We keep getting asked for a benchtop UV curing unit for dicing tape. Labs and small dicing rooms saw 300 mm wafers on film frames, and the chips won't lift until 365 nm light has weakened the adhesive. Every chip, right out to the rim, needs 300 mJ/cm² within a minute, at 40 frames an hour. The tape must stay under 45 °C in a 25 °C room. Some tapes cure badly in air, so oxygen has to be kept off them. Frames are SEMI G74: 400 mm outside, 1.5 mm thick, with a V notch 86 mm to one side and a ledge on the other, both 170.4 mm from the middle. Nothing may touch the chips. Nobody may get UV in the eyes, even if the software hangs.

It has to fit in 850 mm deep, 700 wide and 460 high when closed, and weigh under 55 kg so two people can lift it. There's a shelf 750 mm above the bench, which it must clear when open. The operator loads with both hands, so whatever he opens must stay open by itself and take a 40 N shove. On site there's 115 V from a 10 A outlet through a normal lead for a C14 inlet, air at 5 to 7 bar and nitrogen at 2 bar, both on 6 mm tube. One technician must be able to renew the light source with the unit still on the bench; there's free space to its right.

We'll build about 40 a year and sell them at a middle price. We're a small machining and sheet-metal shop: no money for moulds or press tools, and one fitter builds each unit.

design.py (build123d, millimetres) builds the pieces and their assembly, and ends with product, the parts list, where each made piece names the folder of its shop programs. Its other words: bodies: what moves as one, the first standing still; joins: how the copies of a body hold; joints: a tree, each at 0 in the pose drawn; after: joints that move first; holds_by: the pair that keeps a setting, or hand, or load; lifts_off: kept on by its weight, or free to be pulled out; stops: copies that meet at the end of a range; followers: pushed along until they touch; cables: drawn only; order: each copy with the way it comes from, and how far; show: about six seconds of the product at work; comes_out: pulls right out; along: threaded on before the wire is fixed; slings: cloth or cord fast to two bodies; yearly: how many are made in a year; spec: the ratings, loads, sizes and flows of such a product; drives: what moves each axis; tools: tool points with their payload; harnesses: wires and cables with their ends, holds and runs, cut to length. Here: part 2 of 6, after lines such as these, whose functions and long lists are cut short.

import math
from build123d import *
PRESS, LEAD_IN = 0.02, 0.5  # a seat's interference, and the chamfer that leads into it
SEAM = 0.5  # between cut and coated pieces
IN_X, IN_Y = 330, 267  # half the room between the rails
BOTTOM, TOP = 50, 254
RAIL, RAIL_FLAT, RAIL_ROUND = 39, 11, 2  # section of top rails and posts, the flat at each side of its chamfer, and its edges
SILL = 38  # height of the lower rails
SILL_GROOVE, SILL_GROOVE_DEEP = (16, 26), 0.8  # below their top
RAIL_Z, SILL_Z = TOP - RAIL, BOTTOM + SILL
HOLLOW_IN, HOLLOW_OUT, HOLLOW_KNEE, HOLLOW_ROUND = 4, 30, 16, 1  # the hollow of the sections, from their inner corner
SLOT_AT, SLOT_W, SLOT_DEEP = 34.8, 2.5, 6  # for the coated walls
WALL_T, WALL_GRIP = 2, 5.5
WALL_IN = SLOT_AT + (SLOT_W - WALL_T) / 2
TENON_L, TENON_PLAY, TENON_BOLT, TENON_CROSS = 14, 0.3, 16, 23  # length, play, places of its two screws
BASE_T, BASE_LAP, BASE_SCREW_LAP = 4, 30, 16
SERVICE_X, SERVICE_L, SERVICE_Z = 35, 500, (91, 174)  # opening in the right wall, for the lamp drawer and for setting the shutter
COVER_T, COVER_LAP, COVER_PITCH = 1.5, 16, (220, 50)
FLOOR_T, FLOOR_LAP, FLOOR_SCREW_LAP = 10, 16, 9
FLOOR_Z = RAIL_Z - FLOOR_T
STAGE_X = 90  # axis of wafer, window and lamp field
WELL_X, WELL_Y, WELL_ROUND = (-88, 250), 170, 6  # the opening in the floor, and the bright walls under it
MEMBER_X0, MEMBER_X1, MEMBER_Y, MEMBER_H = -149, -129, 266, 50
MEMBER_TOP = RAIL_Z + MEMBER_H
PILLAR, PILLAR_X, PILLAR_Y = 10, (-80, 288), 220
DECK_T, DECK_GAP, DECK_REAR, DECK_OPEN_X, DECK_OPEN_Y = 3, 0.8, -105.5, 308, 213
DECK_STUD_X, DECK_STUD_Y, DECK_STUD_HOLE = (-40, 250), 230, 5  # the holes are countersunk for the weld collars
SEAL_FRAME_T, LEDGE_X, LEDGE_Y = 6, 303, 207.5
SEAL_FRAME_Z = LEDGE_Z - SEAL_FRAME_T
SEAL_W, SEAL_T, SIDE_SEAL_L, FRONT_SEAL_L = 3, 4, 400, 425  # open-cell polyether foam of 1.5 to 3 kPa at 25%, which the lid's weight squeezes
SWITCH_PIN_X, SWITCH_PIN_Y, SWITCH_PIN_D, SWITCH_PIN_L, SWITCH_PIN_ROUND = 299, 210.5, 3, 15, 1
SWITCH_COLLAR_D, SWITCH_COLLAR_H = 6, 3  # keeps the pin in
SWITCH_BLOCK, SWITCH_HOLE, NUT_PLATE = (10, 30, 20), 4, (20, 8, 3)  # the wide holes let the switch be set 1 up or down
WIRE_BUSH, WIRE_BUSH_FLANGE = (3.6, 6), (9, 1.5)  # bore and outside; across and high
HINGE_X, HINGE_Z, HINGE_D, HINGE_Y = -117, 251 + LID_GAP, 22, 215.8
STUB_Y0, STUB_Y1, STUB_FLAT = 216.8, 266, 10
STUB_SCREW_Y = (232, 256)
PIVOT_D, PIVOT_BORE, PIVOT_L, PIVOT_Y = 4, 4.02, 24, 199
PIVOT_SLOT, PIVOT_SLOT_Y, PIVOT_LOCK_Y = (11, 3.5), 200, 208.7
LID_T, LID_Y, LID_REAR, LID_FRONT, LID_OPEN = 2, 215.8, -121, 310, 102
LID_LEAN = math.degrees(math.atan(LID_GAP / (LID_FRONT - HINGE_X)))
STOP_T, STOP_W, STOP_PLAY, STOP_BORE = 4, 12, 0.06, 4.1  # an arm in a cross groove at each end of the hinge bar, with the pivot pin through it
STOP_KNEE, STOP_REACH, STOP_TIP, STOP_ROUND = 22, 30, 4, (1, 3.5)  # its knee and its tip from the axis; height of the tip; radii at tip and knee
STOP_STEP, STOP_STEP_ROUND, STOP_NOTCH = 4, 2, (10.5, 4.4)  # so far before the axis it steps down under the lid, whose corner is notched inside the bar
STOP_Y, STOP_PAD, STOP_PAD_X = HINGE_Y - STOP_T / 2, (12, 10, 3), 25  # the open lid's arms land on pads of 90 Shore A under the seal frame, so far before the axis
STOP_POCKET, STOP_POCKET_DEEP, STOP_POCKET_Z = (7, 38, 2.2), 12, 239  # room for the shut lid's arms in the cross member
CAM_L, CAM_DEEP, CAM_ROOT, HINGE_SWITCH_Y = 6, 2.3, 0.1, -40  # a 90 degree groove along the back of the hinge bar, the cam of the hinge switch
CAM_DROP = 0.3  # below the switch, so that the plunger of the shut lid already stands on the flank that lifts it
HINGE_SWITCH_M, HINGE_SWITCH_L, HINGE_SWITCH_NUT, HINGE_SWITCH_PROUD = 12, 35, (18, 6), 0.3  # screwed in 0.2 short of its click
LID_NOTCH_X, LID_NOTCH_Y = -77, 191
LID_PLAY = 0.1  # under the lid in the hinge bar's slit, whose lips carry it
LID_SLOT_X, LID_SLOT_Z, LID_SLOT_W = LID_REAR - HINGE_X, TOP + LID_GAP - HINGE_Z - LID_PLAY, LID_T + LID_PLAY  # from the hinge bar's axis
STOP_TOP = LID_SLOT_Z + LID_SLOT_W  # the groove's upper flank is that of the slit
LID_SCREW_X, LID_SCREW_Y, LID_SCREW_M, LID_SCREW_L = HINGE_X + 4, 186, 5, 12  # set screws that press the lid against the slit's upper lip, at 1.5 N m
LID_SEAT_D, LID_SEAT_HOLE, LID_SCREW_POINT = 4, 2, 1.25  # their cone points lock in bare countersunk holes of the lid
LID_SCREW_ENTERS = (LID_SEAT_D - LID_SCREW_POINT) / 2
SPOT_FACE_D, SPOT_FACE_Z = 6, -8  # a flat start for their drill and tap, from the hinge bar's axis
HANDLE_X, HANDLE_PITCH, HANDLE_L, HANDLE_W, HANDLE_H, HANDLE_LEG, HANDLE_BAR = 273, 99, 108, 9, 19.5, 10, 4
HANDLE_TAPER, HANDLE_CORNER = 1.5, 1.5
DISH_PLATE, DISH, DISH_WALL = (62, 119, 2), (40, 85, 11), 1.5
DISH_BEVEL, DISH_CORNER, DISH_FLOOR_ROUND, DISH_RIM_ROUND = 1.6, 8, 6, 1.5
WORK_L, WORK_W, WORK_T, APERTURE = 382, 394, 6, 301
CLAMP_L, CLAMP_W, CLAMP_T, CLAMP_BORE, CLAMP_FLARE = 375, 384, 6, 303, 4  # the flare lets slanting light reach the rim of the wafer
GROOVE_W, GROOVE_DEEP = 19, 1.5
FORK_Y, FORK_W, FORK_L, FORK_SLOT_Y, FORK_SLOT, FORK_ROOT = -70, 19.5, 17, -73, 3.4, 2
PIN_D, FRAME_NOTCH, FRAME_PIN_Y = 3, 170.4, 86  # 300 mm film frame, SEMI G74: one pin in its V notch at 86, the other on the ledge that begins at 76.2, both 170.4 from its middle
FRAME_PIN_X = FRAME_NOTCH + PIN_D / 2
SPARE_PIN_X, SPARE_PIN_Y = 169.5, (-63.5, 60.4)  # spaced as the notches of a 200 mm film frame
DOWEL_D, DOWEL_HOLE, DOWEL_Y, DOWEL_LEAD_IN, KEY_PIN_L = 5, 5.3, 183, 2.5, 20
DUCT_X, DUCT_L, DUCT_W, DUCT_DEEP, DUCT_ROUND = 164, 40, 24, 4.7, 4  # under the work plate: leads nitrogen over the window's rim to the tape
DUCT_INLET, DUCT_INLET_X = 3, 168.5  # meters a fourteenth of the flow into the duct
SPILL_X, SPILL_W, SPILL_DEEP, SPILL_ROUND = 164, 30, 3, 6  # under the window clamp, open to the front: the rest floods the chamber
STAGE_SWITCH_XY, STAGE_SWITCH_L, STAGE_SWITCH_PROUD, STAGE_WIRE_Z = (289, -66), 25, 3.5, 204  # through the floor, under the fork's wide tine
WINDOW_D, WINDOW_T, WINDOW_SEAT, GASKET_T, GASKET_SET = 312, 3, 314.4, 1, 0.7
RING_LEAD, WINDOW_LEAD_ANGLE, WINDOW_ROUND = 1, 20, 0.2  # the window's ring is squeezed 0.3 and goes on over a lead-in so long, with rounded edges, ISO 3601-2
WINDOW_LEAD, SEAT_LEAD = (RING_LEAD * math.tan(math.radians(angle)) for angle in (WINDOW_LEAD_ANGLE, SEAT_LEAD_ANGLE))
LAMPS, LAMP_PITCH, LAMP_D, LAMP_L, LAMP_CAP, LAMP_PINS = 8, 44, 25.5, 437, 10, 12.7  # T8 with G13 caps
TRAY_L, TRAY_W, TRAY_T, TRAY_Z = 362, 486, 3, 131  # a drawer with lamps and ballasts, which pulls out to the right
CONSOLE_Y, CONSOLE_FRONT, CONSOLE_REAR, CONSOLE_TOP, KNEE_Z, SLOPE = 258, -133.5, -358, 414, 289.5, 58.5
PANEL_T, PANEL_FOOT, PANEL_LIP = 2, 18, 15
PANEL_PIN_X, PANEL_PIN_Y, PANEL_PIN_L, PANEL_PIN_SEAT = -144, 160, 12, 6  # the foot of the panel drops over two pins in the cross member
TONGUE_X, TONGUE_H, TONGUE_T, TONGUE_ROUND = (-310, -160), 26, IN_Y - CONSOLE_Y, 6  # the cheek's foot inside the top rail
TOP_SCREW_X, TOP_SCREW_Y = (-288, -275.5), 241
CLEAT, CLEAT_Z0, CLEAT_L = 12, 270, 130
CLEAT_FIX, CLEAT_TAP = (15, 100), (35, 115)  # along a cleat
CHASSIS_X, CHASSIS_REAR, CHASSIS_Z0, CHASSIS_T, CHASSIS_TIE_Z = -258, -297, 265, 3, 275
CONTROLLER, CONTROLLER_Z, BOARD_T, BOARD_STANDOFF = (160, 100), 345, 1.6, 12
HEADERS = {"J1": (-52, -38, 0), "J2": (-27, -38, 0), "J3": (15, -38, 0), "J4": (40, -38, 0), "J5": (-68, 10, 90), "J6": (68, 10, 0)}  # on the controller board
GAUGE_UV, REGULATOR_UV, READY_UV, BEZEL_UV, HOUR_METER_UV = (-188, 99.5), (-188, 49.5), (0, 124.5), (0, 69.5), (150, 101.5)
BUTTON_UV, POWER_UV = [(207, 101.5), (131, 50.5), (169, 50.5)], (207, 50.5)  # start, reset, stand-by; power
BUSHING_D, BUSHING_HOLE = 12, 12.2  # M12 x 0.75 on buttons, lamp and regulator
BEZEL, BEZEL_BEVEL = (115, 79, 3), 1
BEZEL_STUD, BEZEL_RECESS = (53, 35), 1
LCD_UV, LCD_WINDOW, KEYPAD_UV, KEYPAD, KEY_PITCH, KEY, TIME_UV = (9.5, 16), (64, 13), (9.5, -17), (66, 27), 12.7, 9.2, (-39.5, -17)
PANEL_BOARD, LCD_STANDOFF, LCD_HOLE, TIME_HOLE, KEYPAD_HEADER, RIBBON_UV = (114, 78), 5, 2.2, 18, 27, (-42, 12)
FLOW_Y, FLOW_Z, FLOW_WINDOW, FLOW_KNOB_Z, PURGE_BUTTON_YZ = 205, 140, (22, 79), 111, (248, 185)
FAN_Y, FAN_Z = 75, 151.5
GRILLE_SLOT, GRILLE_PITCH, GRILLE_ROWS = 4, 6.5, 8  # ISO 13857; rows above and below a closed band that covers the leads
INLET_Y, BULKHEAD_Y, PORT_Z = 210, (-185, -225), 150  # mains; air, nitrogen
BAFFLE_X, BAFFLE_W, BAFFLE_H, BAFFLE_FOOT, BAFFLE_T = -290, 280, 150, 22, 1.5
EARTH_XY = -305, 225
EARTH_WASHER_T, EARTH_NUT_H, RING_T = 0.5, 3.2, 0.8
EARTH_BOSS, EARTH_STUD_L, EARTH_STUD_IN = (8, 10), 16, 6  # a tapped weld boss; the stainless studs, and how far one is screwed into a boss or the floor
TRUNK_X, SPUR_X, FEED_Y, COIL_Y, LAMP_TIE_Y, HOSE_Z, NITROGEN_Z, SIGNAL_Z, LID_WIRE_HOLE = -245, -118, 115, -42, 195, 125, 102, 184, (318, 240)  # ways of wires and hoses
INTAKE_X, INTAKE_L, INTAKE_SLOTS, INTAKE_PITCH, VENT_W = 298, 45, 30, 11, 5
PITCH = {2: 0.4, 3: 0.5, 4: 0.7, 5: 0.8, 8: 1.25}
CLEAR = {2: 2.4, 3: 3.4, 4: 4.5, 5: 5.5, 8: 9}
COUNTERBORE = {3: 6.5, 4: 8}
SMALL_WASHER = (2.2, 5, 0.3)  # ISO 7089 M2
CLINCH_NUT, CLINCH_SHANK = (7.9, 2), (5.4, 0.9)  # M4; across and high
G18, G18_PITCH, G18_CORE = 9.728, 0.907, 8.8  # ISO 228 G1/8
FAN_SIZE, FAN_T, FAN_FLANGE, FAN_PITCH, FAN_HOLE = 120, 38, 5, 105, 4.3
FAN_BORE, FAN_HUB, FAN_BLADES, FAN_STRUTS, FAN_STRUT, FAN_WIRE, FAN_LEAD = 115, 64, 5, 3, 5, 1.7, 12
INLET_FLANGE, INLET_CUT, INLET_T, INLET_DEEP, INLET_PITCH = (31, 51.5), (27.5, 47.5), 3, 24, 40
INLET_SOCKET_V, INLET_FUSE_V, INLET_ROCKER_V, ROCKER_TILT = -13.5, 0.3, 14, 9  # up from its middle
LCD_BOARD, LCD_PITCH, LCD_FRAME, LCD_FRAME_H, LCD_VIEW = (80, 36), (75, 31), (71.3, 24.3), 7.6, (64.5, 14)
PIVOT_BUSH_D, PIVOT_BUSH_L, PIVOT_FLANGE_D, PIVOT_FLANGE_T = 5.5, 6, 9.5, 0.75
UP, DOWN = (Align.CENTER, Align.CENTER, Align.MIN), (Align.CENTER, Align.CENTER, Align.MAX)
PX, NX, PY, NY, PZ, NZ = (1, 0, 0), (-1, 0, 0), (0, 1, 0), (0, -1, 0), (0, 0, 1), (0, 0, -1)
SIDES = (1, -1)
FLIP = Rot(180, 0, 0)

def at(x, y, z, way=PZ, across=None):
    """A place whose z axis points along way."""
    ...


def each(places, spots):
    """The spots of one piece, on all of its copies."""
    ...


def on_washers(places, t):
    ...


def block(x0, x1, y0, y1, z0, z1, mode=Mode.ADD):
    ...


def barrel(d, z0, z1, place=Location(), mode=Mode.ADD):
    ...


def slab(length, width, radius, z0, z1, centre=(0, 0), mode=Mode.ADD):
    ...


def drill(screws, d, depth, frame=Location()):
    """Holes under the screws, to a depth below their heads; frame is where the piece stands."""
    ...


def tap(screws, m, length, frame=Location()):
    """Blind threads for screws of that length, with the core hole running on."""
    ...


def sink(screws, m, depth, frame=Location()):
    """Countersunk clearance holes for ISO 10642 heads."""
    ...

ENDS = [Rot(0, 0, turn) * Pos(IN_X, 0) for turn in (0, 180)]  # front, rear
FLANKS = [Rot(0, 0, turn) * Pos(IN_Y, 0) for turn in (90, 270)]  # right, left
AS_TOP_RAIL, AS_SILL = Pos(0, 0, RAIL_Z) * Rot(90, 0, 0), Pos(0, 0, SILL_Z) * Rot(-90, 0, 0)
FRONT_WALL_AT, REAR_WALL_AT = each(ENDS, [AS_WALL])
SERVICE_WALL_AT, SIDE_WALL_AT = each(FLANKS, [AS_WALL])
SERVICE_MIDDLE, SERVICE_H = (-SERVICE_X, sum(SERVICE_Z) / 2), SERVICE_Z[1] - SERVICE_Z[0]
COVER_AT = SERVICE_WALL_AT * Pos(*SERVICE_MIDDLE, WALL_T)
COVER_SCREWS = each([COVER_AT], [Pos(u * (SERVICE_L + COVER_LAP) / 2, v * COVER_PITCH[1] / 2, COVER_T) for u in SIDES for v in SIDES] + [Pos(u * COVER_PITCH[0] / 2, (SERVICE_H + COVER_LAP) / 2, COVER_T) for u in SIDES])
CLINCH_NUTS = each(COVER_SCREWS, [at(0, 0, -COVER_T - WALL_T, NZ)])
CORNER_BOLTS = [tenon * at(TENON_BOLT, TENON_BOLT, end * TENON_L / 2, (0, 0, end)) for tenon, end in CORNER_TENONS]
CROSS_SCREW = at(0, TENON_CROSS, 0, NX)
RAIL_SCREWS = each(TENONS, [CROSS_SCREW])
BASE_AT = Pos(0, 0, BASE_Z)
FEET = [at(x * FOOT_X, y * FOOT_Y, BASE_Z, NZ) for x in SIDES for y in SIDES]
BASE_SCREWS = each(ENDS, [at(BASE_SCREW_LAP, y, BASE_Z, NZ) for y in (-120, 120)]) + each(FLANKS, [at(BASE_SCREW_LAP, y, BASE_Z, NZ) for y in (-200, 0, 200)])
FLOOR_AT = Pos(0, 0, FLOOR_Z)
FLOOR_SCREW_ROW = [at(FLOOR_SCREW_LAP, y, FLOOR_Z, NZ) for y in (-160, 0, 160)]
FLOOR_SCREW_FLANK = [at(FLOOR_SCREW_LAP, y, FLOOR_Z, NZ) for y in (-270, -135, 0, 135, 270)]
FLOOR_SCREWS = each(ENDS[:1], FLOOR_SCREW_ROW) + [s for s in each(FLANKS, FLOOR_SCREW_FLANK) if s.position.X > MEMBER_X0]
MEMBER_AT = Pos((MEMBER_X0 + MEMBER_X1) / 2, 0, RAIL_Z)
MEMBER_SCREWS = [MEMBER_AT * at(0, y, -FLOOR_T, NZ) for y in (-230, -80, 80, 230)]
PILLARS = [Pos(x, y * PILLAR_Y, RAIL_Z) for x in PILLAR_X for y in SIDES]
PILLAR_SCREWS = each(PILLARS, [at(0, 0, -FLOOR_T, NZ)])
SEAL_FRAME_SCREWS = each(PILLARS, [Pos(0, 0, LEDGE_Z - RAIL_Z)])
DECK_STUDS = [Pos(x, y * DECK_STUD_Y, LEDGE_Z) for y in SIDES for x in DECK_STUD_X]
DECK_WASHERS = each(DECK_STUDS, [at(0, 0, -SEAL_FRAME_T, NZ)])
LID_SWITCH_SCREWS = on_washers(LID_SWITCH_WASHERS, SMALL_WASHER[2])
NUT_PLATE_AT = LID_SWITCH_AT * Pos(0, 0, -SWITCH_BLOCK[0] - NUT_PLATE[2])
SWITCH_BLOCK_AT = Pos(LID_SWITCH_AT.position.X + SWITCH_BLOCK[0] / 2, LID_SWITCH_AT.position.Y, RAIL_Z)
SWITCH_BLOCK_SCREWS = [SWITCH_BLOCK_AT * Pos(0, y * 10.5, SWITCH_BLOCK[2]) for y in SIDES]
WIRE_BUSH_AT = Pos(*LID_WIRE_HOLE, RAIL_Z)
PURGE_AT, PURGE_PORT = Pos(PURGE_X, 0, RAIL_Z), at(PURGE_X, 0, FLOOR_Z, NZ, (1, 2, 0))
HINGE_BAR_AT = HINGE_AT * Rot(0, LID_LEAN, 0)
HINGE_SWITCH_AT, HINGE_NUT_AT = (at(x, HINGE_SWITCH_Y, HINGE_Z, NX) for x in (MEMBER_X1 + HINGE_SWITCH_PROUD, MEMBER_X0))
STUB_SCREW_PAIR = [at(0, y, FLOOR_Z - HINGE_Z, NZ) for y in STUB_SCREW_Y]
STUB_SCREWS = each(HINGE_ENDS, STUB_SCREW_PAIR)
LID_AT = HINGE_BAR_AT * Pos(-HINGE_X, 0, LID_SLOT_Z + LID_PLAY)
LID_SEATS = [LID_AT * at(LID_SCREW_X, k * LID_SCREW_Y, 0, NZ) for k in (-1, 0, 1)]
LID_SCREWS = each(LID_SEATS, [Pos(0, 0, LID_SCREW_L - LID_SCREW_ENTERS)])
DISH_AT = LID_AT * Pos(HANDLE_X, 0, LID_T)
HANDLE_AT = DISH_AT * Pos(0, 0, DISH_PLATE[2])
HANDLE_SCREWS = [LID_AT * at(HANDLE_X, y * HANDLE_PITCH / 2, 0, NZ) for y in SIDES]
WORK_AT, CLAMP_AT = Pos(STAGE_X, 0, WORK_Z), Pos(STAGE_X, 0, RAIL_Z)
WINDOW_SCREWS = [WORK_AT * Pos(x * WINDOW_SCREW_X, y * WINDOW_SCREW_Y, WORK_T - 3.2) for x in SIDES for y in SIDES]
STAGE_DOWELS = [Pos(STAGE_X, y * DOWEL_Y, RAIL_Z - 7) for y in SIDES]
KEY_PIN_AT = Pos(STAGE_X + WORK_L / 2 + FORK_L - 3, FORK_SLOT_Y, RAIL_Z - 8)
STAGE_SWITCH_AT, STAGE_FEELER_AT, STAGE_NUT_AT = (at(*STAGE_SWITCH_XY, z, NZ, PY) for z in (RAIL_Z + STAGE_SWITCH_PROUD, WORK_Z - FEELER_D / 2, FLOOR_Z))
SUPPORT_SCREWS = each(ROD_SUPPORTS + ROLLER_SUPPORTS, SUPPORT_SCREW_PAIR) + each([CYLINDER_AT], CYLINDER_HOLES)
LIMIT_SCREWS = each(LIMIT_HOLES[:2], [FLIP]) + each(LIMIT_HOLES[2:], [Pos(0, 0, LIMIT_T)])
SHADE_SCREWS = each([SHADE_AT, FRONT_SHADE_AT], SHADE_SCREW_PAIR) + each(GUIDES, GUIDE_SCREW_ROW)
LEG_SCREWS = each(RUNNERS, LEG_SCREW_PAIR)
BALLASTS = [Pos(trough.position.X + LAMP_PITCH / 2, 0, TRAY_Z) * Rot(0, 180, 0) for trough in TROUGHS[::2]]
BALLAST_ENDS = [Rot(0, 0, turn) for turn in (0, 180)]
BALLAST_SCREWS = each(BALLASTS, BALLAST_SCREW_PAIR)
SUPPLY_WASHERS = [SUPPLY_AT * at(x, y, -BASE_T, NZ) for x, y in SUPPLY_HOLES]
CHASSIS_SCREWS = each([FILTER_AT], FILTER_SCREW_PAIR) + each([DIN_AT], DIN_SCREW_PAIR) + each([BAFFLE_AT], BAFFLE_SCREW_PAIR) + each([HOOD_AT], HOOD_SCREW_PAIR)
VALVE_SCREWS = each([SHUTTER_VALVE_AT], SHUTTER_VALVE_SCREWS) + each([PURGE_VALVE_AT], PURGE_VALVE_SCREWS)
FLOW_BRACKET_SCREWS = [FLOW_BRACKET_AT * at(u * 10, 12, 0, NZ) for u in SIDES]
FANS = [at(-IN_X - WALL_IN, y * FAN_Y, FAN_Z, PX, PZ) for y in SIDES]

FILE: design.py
FAN_HOLES = [Pos(x * FAN_PITCH / 2, y * FAN_PITCH / 2) for x in SIDES for y in SIDES]
FAN_SCREWS, FAN_NUTS = each(each(FANS, FAN_HOLES), [at(0, 0, -WALL_T, NZ)]), each(each(FANS, FAN_HOLES), [Pos(0, 0, FAN_FLANGE)])
INLET_AT = REAR_WALL_AT * Pos(-INLET_Y, PORT_Z, WALL_T)
INLET_SCREWS = [INLET_AT * Pos(x * INLET_PITCH / 2, 0, INLET_T + 0.1) for x in SIDES]
INLET_NUTS = [INLET_AT * at(x * INLET_PITCH / 2, 0, -WALL_T, NZ) for x in SIDES]
ROCKER_AT = INLET_AT * Pos(0, INLET_ROCKER_V, INLET_T - 1) * Rot(0, -ROCKER_TILT, 0)
BULKHEADS = [REAR_WALL_AT * Pos(-y, PORT_Z, WALL_T) for y in BULKHEAD_Y]
BULKHEAD_NUTS = each(BULKHEADS, [at(0, 0, -WALL_T, NZ)])

# Places: console
FACE = at(CONSOLE_FRONT, 0, KNEE_Z, (math.sin(math.radians(SLOPE)), 0, math.cos(math.radians(SLOPE))))
CONSOLE_AT = Pos(CONSOLE_FRONT, 0, TOP)
CHEEK_AT, LEFT_CHEEK_AT = (Pos(CONSOLE_FRONT, y * CONSOLE_Y, TOP) for y in SIDES)
TONGUE_SCREWS = [at(x, y * CONSOLE_Y, RAIL_Z + TENON_CROSS, (0, -y, 0)) for y in SIDES for x in (TONGUE_X[0] + 20, TONGUE_X[1] - 20)]
CLEATS = [Pos(x + CLEAT / 2, y * (CONSOLE_Y - CLEAT / 2), CLEAT_Z0) for y in SIDES for x in (CHASSIS_X, CONSOLE_REAR + PANEL_T)]
CLEAT_SCREWS = [cleat * at(0, -y * CLEAT / 2, z, (0, -y, 0)) for cleat, y in zip(CLEATS, (1, 1, -1, -1)) for z in CLEAT_FIX]
WEB_SCREWS = each(CLEATS[::2], [at(-CLEAT / 2 - CHASSIS_T, 0, z, NX) for z in CLEAT_TAP])
BACK_SCREWS = each(CLEATS[1::2], [at(-CLEAT / 2 - PANEL_T, 0, z, NX) for z in CLEAT_TAP])
TOP_SCREWS = [Pos(x, k * TOP_SCREW_Y, CONSOLE_TOP) for x in TOP_SCREW_X for k in (-1, 0, 1)]
PANEL_PIN_HOLES = [Pos(PANEL_PIN_X, y * PANEL_PIN_Y, MEMBER_TOP) for y in SIDES]
CHASSIS_AT, BACK_AT = Pos(CHASSIS_X, 0, CHASSIS_Z0), Pos(CONSOLE_REAR, 0, TOP)
CONTROLLER_AT = at(CHASSIS_X - CHASSIS_T - BOARD_STANDOFF, 0, CONTROLLER_Z, NX, NY)
CONTROLLER_HOLES = [Pos(u * (CONTROLLER[0] / 2 - 5), v * (CONTROLLER[1] / 2 - 5)) for u in SIDES for v in SIDES]
GAUGE_AT, REGULATOR_AT, READY_AT, BEZEL_AT, HOUR_METER_AT, POWER_AT = (FACE * Pos(*uv) for uv in (GAUGE_UV, REGULATOR_UV, READY_UV, BEZEL_UV, HOUR_METER_UV, POWER_UV))
BUTTONS = [FACE * Pos(*uv) for uv in BUTTON_UV]
LIT_BUTTONS = [BEZEL_AT * Pos(*TIME_UV, BEZEL[2]), FRONT_WALL_AT * Pos(*PURGE_BUTTON_YZ, WALL_T)]  # time, purge
BEHIND = at(0, 0, -PANEL_T, NZ)
PANEL_NUTS = each([*BUTTONS, READY_AT, BEZEL_AT * Pos(*TIME_UV)], [BEHIND]) + [REGULATOR_AT, LIT_BUTTONS[1] * BEHIND]
PLUMB = (0, -math.sin(math.radians(SLOPE)), -math.cos(math.radians(SLOPE)))  # straight down, seen from the sloping face
REGULATOR_PORTS = [at(0, 0, -44, NZ), at(9.5, 0, -30, PX, PLUMB), at(-9.5, 0, -30, NX, PLUMB)]  # gauge, out, in
REGULATOR_ELBOWS = each([REGULATOR_AT], REGULATOR_PORTS)
GAUGE_NUT_AT, GAUGE_ELBOW_AT = GAUGE_AT * at(0, 0, -24, NZ), GAUGE_AT * at(0, 0, -29, NZ)
STUD_HOLES = [Pos(u * BEZEL_STUD[0], v * BEZEL_STUD[1]) for u in SIDES for v in SIDES]
BEZEL_STUDS = each([BEZEL_AT], STUD_HOLES)
PANEL_BOARD_AT = BEZEL_AT * Pos(0, 0, -PANEL_T - BOARD_STANDOFF - BOARD_T)
STANDOFFS = each(BEZEL_STUDS, [BEHIND]) + each(each([CONTROLLER_AT], CONTROLLER_HOLES), [Pos(0, 0, -BOARD_STANDOFF)])
BOARD_SCREWS = each(STANDOFFS, [Pos(0, 0, BOARD_STANDOFF + BOARD_T)])
STANDOFF_SCREWS = each(STANDOFFS[4:], [at(0, 0, -CHASSIS_T, NZ)])
LCD_HOLES = [Pos(LCD_UV[0] + u * LCD_PITCH[0] / 2, LCD_UV[1] + v * LCD_PITCH[1] / 2, BOARD_T) for u in SIDES for v in SIDES]
LCD_STANDOFFS = each([PANEL_BOARD_AT], LCD_HOLES)
LCD_AT = PANEL_BOARD_AT * Pos(*LCD_UV, BOARD_T + LCD_STANDOFF + BOARD_T)
LCD_WASHERS = each(LCD_STANDOFFS, [at(0, 0, -BOARD_T, NZ)])
LCD_SCREWS = on_washers(LCD_WASHERS, SMALL_WASHER[2]) + each(LCD_STANDOFFS, [Pos(0, 0, LCD_STANDOFF + BOARD_T)])
KEYPAD_AT = BEZEL_AT * Pos(*KEYPAD_UV)
KEY_SPOTS = [(u * KEY_PITCH, v * KEY_PITCH / 2) for v in SIDES for u in range(-2, 3)]
KEYS = [KEYPAD_AT * Pos(*uv) for uv in KEY_SPOTS]

# Places: earth studs, each with the piece that carries it and the ways in which its ring terminals point; one wire to a ring
BOLTED_EARTHS = {
    "inlet": ("Rear wall-1", at(-IN_X - WALL_IN, 245, 110, PX), [PZ]),
    "rear wall": ("Rear wall-1", at(-IN_X - WALL_IN, 170, 105, PX), [PY]),
    "base": ("Base plate-1", at(*EARTH_XY, BOTTOM), [(1, 1, 0), PY, (1, -3, 0), (-1, -3, 0)]),
    "chassis": ("Console chassis-1", at(CHASSIS_X, 215, CHASSIS_TIE_Z, PX), [NY, PZ]),
    "chassis back": ("Console chassis-1", at(CHASSIS_X - CHASSIS_T, 130, 290, NX), [PY]),
    "back": ("Console back-1", at(CONSOLE_REAR + PANEL_T, 170, 350, PX), [NZ]),
    "base front": ("Base plate-1", at(-140, 125, BOTTOM), [NX, (1, 1, 0)]),
    "tray": ("Lamp tray-1", at(STAGE_X, 90, TRAY_Z, NZ), [PY]),
    "right wall": ("Service wall-1", at(100, IN_Y + WALL_IN, 198, NY), [NX]),
}
FLOOR_EARTHS = {
    "floor": ("Chamber floor-1", at(-142, 115, FLOOR_Z, NZ), [NX]),
    "floor right": ("Chamber floor-1", at(20, 272, FLOOR_Z, NZ), [PX]),
    "floor left": ("Chamber floor-1", at(20, -272, FLOOR_Z, NZ), [PX]),
    "floor front": ("Chamber floor-1", at(320, -60, FLOOR_Z, NZ), [(1, -3, 0)]),
}
WELDED_EARTHS = {  # on a boss, behind the faces that show no screw
    "panel": ("Console panel-1", at(-325, 200, CONSOLE_TOP - PANEL_T, NZ), [PX]),
    "left wall": ("Side wall-1", at(100, -IN_Y - WALL_IN, 198, PY), [NX]),
    "front wall": ("Front wall-1", at(IN_X + WALL_IN, -130, 180, NX), [PY]),
}
EARTHS = BOLTED_EARTHS | FLOOR_EARTHS | WELDED_EARTHS
EARTHED_SHEETS = {"Rear wall-1": WALL_T, "Service wall-1": WALL_T, "Base plate-1": BASE_T, "Console chassis-1": CHASSIS_T, "Console back-1": PANEL_T, "Lamp tray-1": TRAY_T}
EARTH_STUDS = [place * at(0, 0, -EARTHED_SHEETS[host], NZ) for host, place, _ in BOLTED_EARTHS.values()]
STUDS_THROUGH = {sheet: [stud for stud, (host, _, _) in zip(EARTH_STUDS, BOLTED_EARTHS.values()) if host == sheet] for sheet in EARTHED_SHEETS}
FLOOR_EARTH_POINTS, EARTH_BOSSES = ([place for _, place, _ in earths.values()] for earths in (FLOOR_EARTHS, WELDED_EARTHS))
TAPPED_EARTH_POINTS = FLOOR_EARTH_POINTS + on_washers(EARTH_BOSSES, EARTH_BOSS[1])
SCREWED_STUDS = each(TAPPED_EARTH_POINTS, [Pos(0, 0, EARTH_STUD_L - EARTH_STUD_IN)])
EARTH_POINTS = [place for _, place, _ in BOLTED_EARTHS.values()] + TAPPED_EARTH_POINTS
EARTH_SEATS = on_washers(EARTH_POINTS, EARTH_WASHER_T + EARTH_NUT_H)  # of the ring terminals, between two stainless nuts
EARTH_WASHERS = EARTH_POINTS + [seat * Pos(0, 0, len(rings) * RING_T) for seat, (_, _, rings) in zip(EARTH_SEATS, EARTHS.values())]
EARTH_NUTS = on_washers(EARTH_WASHERS, EARTH_WASHER_T)
# Toothed washers lock, and bite through paint and anodising for earth
TOOTHED_WASHERS = EARTH_WASHERS + CHASSIS_SCREWS + BALLAST_SCREWS + BASE_SCREWS + RAIL_SCREWS + FLOOR_SCREWS + MEMBER_SCREWS + TONGUE_SCREWS + COVER_SCREWS + DECK_WASHERS

# Places: tie mounts, each with the piece that it sticks to; the bundle runs along x
TIE_MOUNTS = {
    **{f"lamp {k}": ("Lamp tray-1", place) for k, place in enumerate(each(each(BALLASTS, BALLAST_ENDS), [at(0, LAMP_TIE_Y, 0, PZ, PY)]), 1)},
    **{f"feed {k}": ("Lamp tray-1", at(STAGE_X + x, FEED_Y, TRAY_Z, NZ)) for k, x in enumerate((-2 * LAMP_PITCH, 2 * LAMP_PITCH), 1)},
    **{f"feed {k}": ("Lamp tray-1", at(STAGE_X, y, TRAY_Z, NZ, PY)) for k, y in enumerate((165, 225), 3)},
    **{f"feed {k}": ("Base plate-1", at(x, y, BOTTOM, PZ, PY)) for k, (x, y) in enumerate(((SPUR_X, 75), (-85, 195)), 5)},
    "bonding": ("Base plate-1", at(EARTH_XY[0], 170, BOTTOM, PZ, PY)),
    **{f"trunk {k}": ("Base plate-1", at(TRUNK_X, y, BOTTOM, PZ, PY)) for k, y in enumerate((105, 45), 1)},
    "fan 1": ("Light baffle-1", at(BAFFLE_X, 40, FAN_Z, NX)),
    "fan 2": ("Light baffle-1", at(BAFFLE_X, BAFFLE_W / 2 - 15, FAN_Z, NX)),
    "fan 3": ("Light baffle-1", at(BAFFLE_X + BAFFLE_T, 90, HOSE_Z, PX)),
    "riser 1": ("Light baffle-1", at(BAFFLE_X + BAFFLE_T, BAFFLE_W / 2 - 15, FAN_Z, PX, PZ)),
    "riser 2": ("Console chassis-1", at(CHASSIS_X, 150, CHASSIS_TIE_Z, PX, PZ)),
    **{f"board {k}": ("Console chassis-1", at(CHASSIS_X - CHASSIS_T, -HEADERS[ref][0], CHASSIS_TIE_Z, NX, PZ)) for k, ref in enumerate(("J1", "J2", "J4"), 1)},
    **{f"cylinder {k}": ("Side wall-1", at(x, -IN_Y - WALL_IN, HOSE_Z, PY)) for k, x in enumerate((-40, 80, 200), 1)},
    **{f"nitrogen {k}": ("Side wall-1", at(x, -IN_Y - WALL_IN, NITROGEN_Z, PY)) for k, x in enumerate((-100, 20, 140, 260), 1)},
    **{f"nitrogen {k}": ("Front wall-1", at(IN_X + WALL_IN, y, NITROGEN_Z, NX)) for k, y in enumerate((-210, -85, 40), 5)},
    "24 V": ("Cross member-1", at(MEMBER_X0, 100, RAIL_Z + 10, NX, PZ)),
    "coils 1": ("Light baffle-1", at(BAFFLE_X + BAFFLE_T, COIL_Y, FAN_Z, PX, PZ)),
    **{f"coils {k}": ("Base plate-1", at(x, COIL_Y, BOTTOM)) for k, x in enumerate((TRUNK_X, -150), 2)},
    "coils 4": ("Base plate-1", at(SPUR_X, -120, BOTTOM, PZ, PY)),
    **{f"switches {k}": ("Cross member-1", at(MEMBER_X0, y, MEMBER_TOP - 12, NX)) for k, y in enumerate((55, 140, 225), 1)},
    **{f"switches {k}": ("Service wall-1", at(x, IN_Y + WALL_IN, SIGNAL_Z, NY)) for k, x in enumerate((-140, -10, 120, 250), 4)},
    **{f"stage {k}": ("Front wall-1", at(IN_X + WALL_IN, y, STAGE_WIRE_Z, NX)) for k, y in enumerate((235, 125, 15), 1)},
    "buttons 1": ("Console panel-1", FACE * at(105, 90, -PANEL_T, NZ, PY)),
    **{f"buttons {k}": ("Console panel-1", FACE * at(u, 125, -PANEL_T, NZ)) for k, u in enumerate((50, 165), 2)},
}


# Case
def hollow_section(play=0):
    """The hollow of rails and posts; with play, the section that slides in it."""
    far, knee = HOLLOW_OUT - play, HOLLOW_KNEE - play / 2
    with BuildSketch(mode=Mode.PRIVATE) as section:
        Polygon((HOLLOW_IN, HOLLOW_IN), (far, HOLLOW_IN), (far, knee), (knee, far), (HOLLOW_IN, far), align=None)
        fillet(section.vertices(), HOLLOW_ROUND + play)
    return section.sketch


def rail_section():
    hollow = hollow_section()
    with BuildSketch(mode=Mode.PRIVATE) as section:
        Polygon((0, 0), (RAIL, 0), (RAIL, RAIL_FLAT), (RAIL_FLAT, RAIL), (0, RAIL), align=None)
        fillet([v for v in section.vertices() if min(v.X, v.Y) > 1], RAIL_ROUND)
        add(hollow, mode=Mode.SUBTRACT)
        with Locations((SLOT_AT + SLOT_W / 2, 0), Pos(0, SLOT_AT + SLOT_W / 2) * Rot(0, 0, 90)):
            Rectangle(SLOT_W, 2 * SLOT_DEEP, mode=Mode.SUBTRACT)
    return section.sketch

def sill_section():
    upper, lower = SILL_GROOVE
    floor, skin = RAIL - SILL_GROOVE_DEEP, RAIL - 3.5
    with BuildSketch(mode=Mode.PRIVATE) as hollow:
        Polygon((HOLLOW_IN, HOLLOW_IN), (HOLLOW_OUT, HOLLOW_IN), (HOLLOW_OUT, SLOT_DEEP + 3), (skin, SLOT_DEEP + 3), (skin, HOLLOW_OUT), (HOLLOW_IN, HOLLOW_OUT), align=None)
        fillet(hollow.vertices(), HOLLOW_ROUND)
    with BuildSketch(mode=Mode.PRIVATE) as section:
        Polygon((0, 0), (RAIL - 0.8, 0), (RAIL, 4), (RAIL, upper), (floor, upper + 1), (floor, lower - 1), (RAIL, lower), (RAIL, SILL), (0, SILL), align=None)
        fillet(section.vertices().sort_by_distance((RAIL, SILL, 0))[0], 1)
        add(hollow.sketch, mode=Mode.SUBTRACT)
        with Locations((SLOT_AT + SLOT_W / 2, 0)):
            Rectangle(SLOT_W, 2 * SLOT_DEEP, mode=Mode.SUBTRACT)
    return section.sketch


def tenon_holes(half):
    drill([Pos(0, 0, z * (half - TENON_L / 2)) * CROSS_SCREW for z in SIDES], CLEAR[4], HOLLOW_IN)


def corner_threads(bolts, frame):
    """Threads for the tenon screws; their core holes meet."""
    tap(bolts, 5, 25, frame)
    core, depth = 5 - PITCH[5], TENON_L + TENON_BOLT + 3
    drill(bolts, core, depth, frame)
    with Locations(*[frame.inverse() * bolt * Pos(0, 0, -depth) for bolt in bolts]):
        Cone(0, core / 2, 0.3 * core, align=DOWN, mode=Mode.SUBTRACT)


def make_end_rail():
    with BuildPart() as rail:
        extrude(rail_section(), IN_Y, both=True)
        tenon_holes(IN_Y)
        drill(FLOOR_SCREW_ROW, 4, FLOOR_T + HOLLOW_IN, AS_TOP_RAIL)
    return rail.part


def make_side_rail():
    with BuildPart() as rail:
        extrude(rail_section(), IN_X, both=True)
        tenon_holes(IN_X)
        drill(FLOOR_SCREW_FLANK, 4, FLOOR_T + HOLLOW_IN, AS_TOP_RAIL)
        for flank, screws in zip(FLANKS, (TONGUE_SCREWS[:2], TONGUE_SCREWS[2:])):  # tapped at both ends, so that it serves either side
            drill(screws, 4, IN_Y - CONSOLE_Y + HOLLOW_IN, flank * AS_TOP_RAIL)
    return rail.part


def make_end_sill():
    with BuildPart() as sill:
        extrude(sill_section(), IN_Y, both=True)
        tenon_holes(IN_Y)
        drill(BASE_SCREWS[:2], 4, SILL / 2, ENDS[0] * AS_SILL)
        drill(FLOW_BRACKET_SCREWS, 4, 10, ENDS[0] * AS_SILL)
    return sill.part


def make_side_sill():
    with BuildPart() as sill:
        extrude(sill_section(), IN_X, both=True)
        tenon_holes(IN_X)
        drill(BASE_SCREWS[4:7], 4, SILL / 2, FLANKS[0] * AS_SILL)
        drill(FEET[::2], 8, SILL / 2, FLANKS[0] * AS_SILL)
    return sill.part


def make_post():
    with BuildPart() as post:
        extrude(rail_section(), RAIL_Z - BOTTOM)
        drill([Pos(0, 0, RAIL_Z - BOTTOM - TENON_L / 2) * CROSS_SCREW], CLEAR[4], HOLLOW_IN)
        drill(CORNER_BOLTS[3:], CLEAR[5], TENON_L + HOLLOW_IN, Pos(0, 0, BOTTOM))
    return post.part


def make_corner_cap():
    with BuildPart() as cap:
        block(0, RAIL, 0, RAIL, 0, RAIL)
        for origin, normal in (((RAIL, RAIL_FLAT, 0), (1, 1, 0)), ((RAIL, 0, RAIL_FLAT), (1, 0, 1)), ((0, RAIL, RAIL_FLAT), (0, 1, 1)), ((RAIL, RAIL_FLAT, RAIL_FLAT), (1, 1, 1))):
            split(bisect_by=Plane(origin, z_dir=normal), keep=Keep.BOTTOM)
        fillet([edge for edge in cap.edges() if min(edge.center()) > 1], RAIL_ROUND)
        corner_threads(CORNER_BOLTS[:3], Pos(0, 0, RAIL_Z))
    return cap.part


def make_tenon():
    with BuildPart() as tenon:
        extrude(hollow_section(TENON_PLAY), TENON_L / 2, both=True)
        drill([Pos(TENON_BOLT, TENON_BOLT, TENON_L / 2)], CLEAR[5], TENON_L)
        tap([CROSS_SCREW], 4, 12)
    return tenon.part


def make_post_plug():
    with BuildPart() as plug:
        extrude(hollow_section(TENON_PLAY), SILL)
        corner_threads(CORNER_BOLTS[3:], Pos(0, 0, BOTTOM))
    return plug.part


def wall_blank(half):
    low = SILL_Z - SLOT_DEEP
    block(-half - WALL_GRIP, half + WALL_GRIP, low, RAIL_Z - 0.5, 0, WALL_T)
    block(-half + 0.5, half - 0.5, low, RAIL_Z + WALL_GRIP, 0, WALL_T)


def make_side_wall():
    with BuildPart() as wall:
        wall_blank(IN_X)
    return wall.part


def make_service_wall():
    with BuildPart() as wall:
        wall_blank(IN_X)
        slab(SERVICE_L, SERVICE_H, 5, 0, WALL_T, SERVICE_MIDDLE, Mode.SUBTRACT)
        drill(CLINCH_NUTS, CLINCH_SHANK[0], WALL_T, SERVICE_WALL_AT)
        drill(STUDS_THROUGH["Service wall-1"], CLEAR[4], WALL_T, SERVICE_WALL_AT)
    return wall.part


def make_service_cover():
    low, high = SILL_Z + SEAM - SERVICE_MIDDLE[1], SERVICE_H / 2 + COVER_LAP
    with BuildPart() as cover:
        slab(SERVICE_L + 2 * COVER_LAP, high - low, 3, 0, COVER_T, (0, (low + high) / 2))
        drill(COVER_SCREWS, CLEAR[4], COVER_T, COVER_AT)
    return cover.part


def make_front_wall():
    with BuildPart() as wall:
        wall_blank(IN_Y)
        slab(*FLOW_WINDOW, 0.5, 0, WALL_T, (FLOW_Y, FLOW_Z), Mode.SUBTRACT)
        drill(LIT_BUTTONS[1:], BUSHING_HOLE, WALL_T, FRONT_WALL_AT)
    return wall.part


def make_rear_wall():
    with BuildPart() as wall:
        wall_blank(IN_Y)
        with BuildSketch():  # finger guards
            for row in (GRILLE_PITCH * k for k in range(1, GRILLE_ROWS + 1)):
                reach = round(math.sqrt((FAN_BORE / 2) ** 2 - row ** 2)) - 3
                with Locations(*[(y * FAN_Y, FAN_Z) for y in SIDES]), GridLocations(reach + GRILLE_SLOT, 2 * row, 2, 2):
                    SlotOverall(reach, GRILLE_SLOT)
        extrude(amount=WALL_T, mode=Mode.SUBTRACT)
        slab(*INLET_CUT, 1, 0, WALL_T, (-INLET_Y, PORT_Z), Mode.SUBTRACT)  # IEC 60320 C14 inlet
        drill(FAN_SCREWS + STUDS_THROUGH["Rear wall-1"], CLEAR[4], WALL_T, REAR_WALL_AT)
        drill(INLET_SCREWS, CLEAR[3], 6, REAR_WALL_AT)
        drill(BULKHEADS, 14.5, WALL_T, REAR_WALL_AT)
    return wall.part


def make_base_plate():
    with BuildPart() as plate:
        with BuildSketch() as outline:
            Rectangle(2 * (IN_X + BASE_LAP), 2 * (IN_Y + BASE_LAP))
            chamfer(outline.vertices(), 20)
            with Locations((INTAKE_X, 0)), GridLocations(0, INTAKE_PITCH, 1, INTAKE_SLOTS):
                SlotOverall(INTAKE_L, VENT_W, mode=Mode.SUBTRACT)
        extrude(amount=BASE_T)
        drill(BASE_SCREWS + LEG_SCREWS + STUDS_THROUGH["Base plate-1"], CLEAR[4], BASE_T, BASE_AT)
        drill(FEET, CLEAR[8], BASE_T, BASE_AT)
        drill(SUPPLY_WASHERS, CLEAR[3], BASE_T, BASE_AT)
        drill(CHASSIS_SCREWS, 4, 8, BASE_AT)
        drill(VALVE_SCREWS, 3, 25, BASE_AT)
    return plate.part


# Chamber
def make_chamber_floor():
    with BuildPart() as floor:
        with BuildSketch() as outline:
            half = [(MEMBER_X0, -IN_Y - FLOOR_LAP), (IN_X - 4, -IN_Y - FLOOR_LAP), (IN_X - 4, 4 - IN_Y), (IN_X + FLOOR_LAP, 4 - IN_Y)]
            Polygon(*half, *[(x, -y) for x, y in reversed(half)], align=None)
            fillet(outline.vertices(), 6)
            with Locations((sum(WELL_X) / 2, 0)):
                RectangleRounded(WELL_X[1] - WELL_X[0], 2 * WELL_Y, WELL_ROUND, mode=Mode.SUBTRACT)
        extrude(amount=FLOOR_T)
        drill(FLOOR_SCREWS + MEMBER_SCREWS + STUB_SCREWS, CLEAR[4], FLOOR_T, FLOOR_AT)
        sink(PILLAR_SCREWS, 4, FLOOR_T, FLOOR_AT)
        tap(SUPPORT_SCREWS, 4, 30, FLOOR_AT)
        sink(SHADE_SCREWS, 3, FLOOR_T, FLOOR_AT)
        tap(LIMIT_SCREWS, 3, 16, FLOOR_AT)
        tap(SWITCH_BLOCK_SCREWS, 3, 25, FLOOR_AT)
        drill([PURGE_AT], G18, FLOOR_T, FLOOR_AT)
        drill([STAGE_NUT_AT], HINGE_SWITCH_M, FLOOR_T, FLOOR_AT)
        tap(FLOOR_EARTH_POINTS, 4, EARTH_STUD_IN, FLOOR_AT)
        drill([WIRE_BUSH_AT], WIRE_BUSH[1], FLOOR_T, FLOOR_AT)
        drill(each(STAGE_DOWELS, [Pos(0, 0, 7)]), DOWEL_D - PRESS, FLOOR_T, FLOOR_AT)
        drill([KEY_PIN_AT * Pos(0, 0, 8)], PIN_D - PRESS, FLOOR_T, FLOOR_AT)
    return floor.part


def make_cross_member():
    with BuildPart() as member:
        Box(MEMBER_X1 - MEMBER_X0, 2 * MEMBER_Y, MEMBER_H, align=UP)
        tap(MEMBER_SCREWS, 4, 20, MEMBER_AT)
        drill(PANEL_PIN_HOLES, PIN_D - PRESS, PANEL_PIN_SEAT + 1, MEMBER_AT)
        drill([HINGE_NUT_AT], HINGE_SWITCH_M, MEMBER_X1 - MEMBER_X0, MEMBER_AT)
        with BuildSketch(Plane.YZ.offset((MEMBER_X1 - MEMBER_X0) / 2)):
            with Locations(*[(y * STOP_Y, STOP_POCKET_Z - RAIL_Z) for y in SIDES]):
                RectangleRounded(*STOP_POCKET)
        extrude(amount=-STOP_POCKET_DEEP, mode=Mode.SUBTRACT)
    return member.part


def make_pillar():
    with BuildPart() as pillar:
        Box(PILLAR, PILLAR, SEAL_FRAME_Z - RAIL_Z, align=UP)
        tap(PILLAR_SCREWS[:1], 4, 20, PILLARS[0])
        tap(SEAL_FRAME_SCREWS[:1], 4, 16, PILLARS[0])
    return pillar.part


def horseshoe(out_x, out_y, in_x, in_y):
    with BuildSketch(mode=Mode.PRIVATE) as outline:
        half = [(in_x, -in_y), (DECK_REAR, -in_y), (DECK_REAR, -out_y), (out_x, -out_y)]
        Polygon(*half, *[(x, -y) for x, y in reversed(half)], align=None)
        fillet(outline.vertices().group_by(Axis.X)[-1], 1.5)
    return outline.sketch


def make_seal_frame():
    with BuildPart() as frame:
        extrude(horseshoe(IN_X - SEAM, IN_Y - SEAM, LEDGE_X, LEDGE_Y), SEAL_FRAME_T)
        sink(SEAL_FRAME_SCREWS + DECK_STUDS, 4, SEAL_FRAME_T, Pos(0, 0, SEAL_FRAME_Z))
        drill(DECK_STUDS, DECK_STUD_HOLE, SEAL_FRAME_T, Pos(0, 0, SEAL_FRAME_Z))
        drill([Pos(SWITCH_PIN_X, SWITCH_PIN_Y, SEAL_FRAME_T)], SWITCH_PIN_D + 0.2, SEAL_FRAME_T)
    return frame.part


def make_deck():
    with BuildPart() as deck:
        extrude(horseshoe(IN_X - DECK_GAP, IN_Y - DECK_GAP, DECK_OPEN_X, DECK_OPEN_Y), DECK_T)
    return deck.part


def make_side_seal():
    with BuildPart() as seal:
        Box(SIDE_SEAL_L, SEAL_W, SEAL_T, align=(Align.MIN, Align.CENTER, Align.MIN))
    return seal.part


def make_front_seal():
    with BuildPart() as seal:
        Box(SEAL_W, FRONT_SEAL_L, SEAL_T, align=UP)
    return seal.part


def make_switch_pin():
    with BuildPart() as pin:
        barrel(SWITCH_PIN_D, 0, SWITCH_PIN_L)
        fillet(pin.edges().group_by(Axis.Z)[-1], SWITCH_PIN_ROUND)
        barrel(SWITCH_COLLAR_D, 0, SWITCH_COLLAR_H)
    return pin.part


def make_switch_block():
    with BuildPart() as stand:
        Box(*SWITCH_BLOCK, align=UP)
        drill(SWITCH_BLOCK_SCREWS, CLEAR[3], SWITCH_BLOCK[2], SWITCH_BLOCK_AT)
        drill(LID_SWITCH_SCREWS, SWITCH_HOLE, 20, SWITCH_BLOCK_AT)
    return stand.part


def make_nut_plate():
    with BuildPart() as plate:
        slab(*NUT_PLATE[:2], 1.5, 0, NUT_PLATE[2])
        drill(LID_SWITCH_SCREWS, 2, 20, NUT_PLATE_AT)
    return plate.part


# Lid
def make_hinge_bar():
    with BuildPart() as bar:
        barrel(HINGE_D, -HINGE_Y, HINGE_Y, at(0, 0, 0, PY, NX))
        block(LID_SLOT_X, HINGE_D, -HINGE_Y, HINGE_Y, LID_SLOT_Z, LID_SLOT_Z + LID_SLOT_W, Mode.SUBTRACT)
        drill([at(0, y * HINGE_Y, 0, (0, y, 0)) for y in SIDES], PIVOT_BORE, PIVOT_L + 1)
        for y in SIDES:
            block(-HINGE_D, HINGE_D, y * (HINGE_Y - STOP_T), y * HINGE_Y, STOP_TOP - STOP_W, STOP_TOP, Mode.SUBTRACT)
        with BuildSketch(Plane(at(-HINGE_D / 2, HINGE_SWITCH_Y, -CAM_DROP, NX))):
            SlotCenterToCenter(CAM_L, 2 * CAM_DEEP)
        extrude(amount=CAM_ROOT / 2 - CAM_DEEP, taper=45, mode=Mode.SUBTRACT)
        with BuildSketch():  # through these a worn pin is pushed out
            with Locations(*[(0, y * PIVOT_SLOT_Y) for y in SIDES]):
                SlotOverall(*PIVOT_SLOT, rotation=90)
        extrude(amount=-HINGE_D, mode=Mode.SUBTRACT)
        drill([at(0, y * PIVOT_LOCK_Y, -HINGE_D / 2, NZ) for y in SIDES], 3, HINGE_D / 2)
        tap(LID_SCREWS, LID_SCREW_M, LID_SCREW_L - LID_SCREW_ENTERS, HINGE_BAR_AT)
        drill(each(LID_SCREWS, [FLIP]), LID_SCREW_M, HINGE_D / 2, HINGE_BAR_AT)
        drill([Pos(LID_SCREW_X - HINGE_X, k * LID_SCREW_Y, SPOT_FACE_Z) for k in (-1, 0, 1)], SPOT_FACE_D, HINGE_D / 2)
    return bar.part


def make_stop_arm():
    """As it stands with the lid open: the tongue across the hinge bar, the finger level under its pad."""
    turn, land = LID_OPEN - LID_LEAN, SEAL_FRAME_Z - STOP_PAD[2] - HINGE_Z
    upper, lower, step = STOP_TOP - STOP_PLAY / 2, STOP_TOP - STOP_W + STOP_PLAY / 2, LID_SLOT_Z - LID_PLAY
    tongue = [Vector(corner).rotate(Axis.Z, turn) for corner in ((0, lower), (HINGE_D, lower), (HINGE_D, step), (STOP_STEP, step), (STOP_STEP, upper), (0, upper))]
    knee = Vector(-STOP_KNEE, upper).rotate(Axis.Z, turn)
    throat = Vector(tongue[0].X + (land - tongue[0].Y) / math.tan(math.radians(turn)), land)
    tip = [Vector(STOP_REACH, land - STOP_TIP), Vector(STOP_REACH, land)]
    with BuildPart() as arm:
        with BuildSketch() as outline:
            Polygon(*tongue, align=None)
            Circle(HINGE_D / 2, mode=Mode.INTERSECT)
            Polygon(tongue[0], tongue[-1], knee, *tip, throat, align=None)
            for corners, radius in zip((tip, (knee, throat)), STOP_ROUND):
                fillet([outline.vertices().sort_by_distance(corner)[0] for corner in corners], radius)
            fillet(outline.vertices().sort_by_distance(tongue[3])[0], STOP_STEP_ROUND)
        extrude(amount=STOP_T)
        Hole(STOP_BORE / 2)
    return arm.part


def make_stop_pad():
    with BuildPart() as pad:
        Box(*STOP_PAD, align=UP)
    return pad.part


def make_hinge_stub():
    with BuildPart() as stub:
        barrel(HINGE_D, 0, STUB_Y1 - STUB_Y0, at(0, 0, 0, PY, NZ))
        split(bisect_by=Plane.XY.offset(-STUB_FLAT))
        drill([at(0, 0, 0, NY)], PIVOT_BUSH_D - PRESS, PIVOT_BUSH_L + 1)
        tap(STUB_SCREW_PAIR, 4, 45, Pos(0, STUB_Y0))
    return stub.part


def make_hinge_block():
    with BuildPart() as stand:
        Box(16, 40, HINGE_Z - STUB_FLAT - RAIL_Z, align=UP)
        drill(STUB_SCREW_PAIR, CLEAR[4], 45, Pos(0, sum(STUB_SCREW_Y) / 2, RAIL_Z - HINGE_Z))
    return stand.part


def make_lid():
    with BuildPart() as lid:
        with BuildSketch() as outline:
            Polygon((LID_REAR, -LID_Y), (LID_FRONT, -LID_Y), (LID_FRONT, LID_Y), (LID_NOTCH_X, LID_Y), (LID_NOTCH_X, LID_NOTCH_Y), (LID_REAR, LID_NOTCH_Y), align=None)
            fillet(outline.vertices(), 1.5)
            with Locations((LID_REAR, -LID_Y)):
                Rectangle(*STOP_NOTCH, align=Align.MIN, mode=Mode.SUBTRACT)
            with Locations((HANDLE_X, 0)):
                RectangleRounded(DISH[0] + 2 * DISH_WALL + 1, DISH[1] + 2 * DISH_WALL + 1, DISH_CORNER + DISH_WALL, mode=Mode.SUBTRACT)
        extrude(amount=LID_T)
        drill(HANDLE_SCREWS, CLEAR[4], LID_T, LID_AT)
        with Locations(*each([LID_AT.inverse()], LID_SEATS)):
            CounterSinkHole(LID_SEAT_HOLE / 2, LID_SEAT_D / 2, counter_sink_angle=90)
    return lid.part


def make_handle_plate():
    length, width, t = DISH_PLATE
    with BuildPart() as plate:
        Box(length, width, t, align=UP)
        chamfer(plate.edges().group_by(Axis.Z)[-1], DISH_BEVEL)
        slab(DISH[0] + 2 * DISH_WALL, DISH[1] + 2 * DISH_WALL, DISH_CORNER + DISH_WALL, t - DISH[2] - DISH_WALL, 0)
        slab(DISH[0], DISH[1], DISH_CORNER, t - DISH[2], t, mode=Mode.SUBTRACT)
        fillet(plate.faces().filter_by(Axis.Z).sort_by(Axis.Z)[1].edges(), DISH_FLOOR_ROUND)
        fillet(plate.faces().sort_by(Axis.Z)[-1].inner_wires()[0].edges(), DISH_RIM_ROUND)
        drill(HANDLE_SCREWS, CLEAR[4], LID_T + t, DISH_AT)
    return plate.part


def make_handle():
    half = HANDLE_L / 2
    with BuildPart() as handle:
        with BuildSketch(Plane.YZ) as side:
            Polygon((-half, 0), (half, 0), (half - HANDLE_TAPER, HANDLE_H), (HANDLE_TAPER - half, HANDLE_H), align=None)
            fillet(side.vertices().group_by(Axis.Y)[-1], 1)
            RectangleRounded(HANDLE_L - 2 * HANDLE_LEG, 2 * (HANDLE_H - HANDLE_BAR), HANDLE_CORNER, mode=Mode.SUBTRACT)
        extrude(amount=HANDLE_W / 2, both=True)
        tap(HANDLE_SCREWS, 4, 12, HANDLE_AT)
    return handle.part


# Stage
def make_work_plate():
    with BuildPart() as plate:
        with BuildSketch() as outline:
            Rectangle(WORK_L, WORK_W)
            with Locations((WORK_L / 2, FORK_Y)):
                Rectangle(2 * FORK_L, FORK_W)
            fillet(outline.vertices().sort_by_distance((WORK_L / 2, FORK_Y, 0))[:2], FORK_ROOT)
            with Locations((WORK_L / 2 + FORK_L, FORK_SLOT_Y)):
                SlotOverall(2 * FORK_L, FORK_SLOT, mode=Mode.SUBTRACT)
            Circle(APERTURE / 2, mode=Mode.SUBTRACT)
            with Locations(*[(FRAME_PIN_X, y * FRAME_PIN_Y) for y in SIDES], *[(SPARE_PIN_X, y) for y in SPARE_PIN_Y]):
                Circle((PIN_D - PRESS) / 2, mode=Mode.SUBTRACT)
        extrude(amount=WORK_T)
        block(-GROOVE_W / 2, GROOVE_W / 2, -WORK_W / 2, WORK_W / 2, WORK_T - GROOVE_DEEP, WORK_T, Mode.SUBTRACT)
        barrel(WINDOW_SEAT, 0, WINDOW_T + GASKET_SET, mode=Mode.SUBTRACT)
        Cone(WINDOW_SEAT / 2 + SEAT_LEAD, WINDOW_SEAT / 2, RING_LEAD, align=UP, mode=Mode.SUBTRACT)
        slab(DUCT_L, DUCT_W, DUCT_ROUND, 0, DUCT_DEEP, (DUCT_X, 0), Mode.SUBTRACT)
        drill(WINDOW_SCREWS, CLEAR[3], WORK_T, WORK_AT)
        drill(each(WINDOW_SCREWS, [FLIP]), COUNTERBORE[3], WORK_T, WORK_AT)
    return plate.part

def make_window_clamp():
    with BuildPart() as clamp:
        slab(CLAMP_L, CLAMP_W, 6, 0, CLAMP_T)
        barrel(CLAMP_BORE, 0, CLAMP_T, mode=Mode.SUBTRACT)
        Cone(CLAMP_BORE / 2 + CLAMP_FLARE, CLAMP_BORE / 2, CLAMP_FLARE, align=UP, mode=Mode.SUBTRACT)
        barrel(WINDOW_SEAT, CLAMP_T - GASKET_SET, CLAMP_T, mode=Mode.SUBTRACT)
        drill(WINDOW_SCREWS, 3, 10, CLAMP_AT)
        slab(CLAMP_L - 2 * SPILL_X, SPILL_W, SPILL_ROUND, 0, SPILL_DEEP, (CLAMP_L / 2, 0), Mode.SUBTRACT)
        drill([Pos(DUCT_INLET_X, 0, CLAMP_T)], DUCT_INLET, CLAMP_T)
        with Locations(*[at(0, y * DOWEL_Y, 0, NZ) for y in SIDES]):
            CounterSinkHole(DOWEL_HOLE / 2, DOWEL_HOLE / 2 + DOWEL_LEAD_IN, counter_sink_angle=90)
    return clamp.part
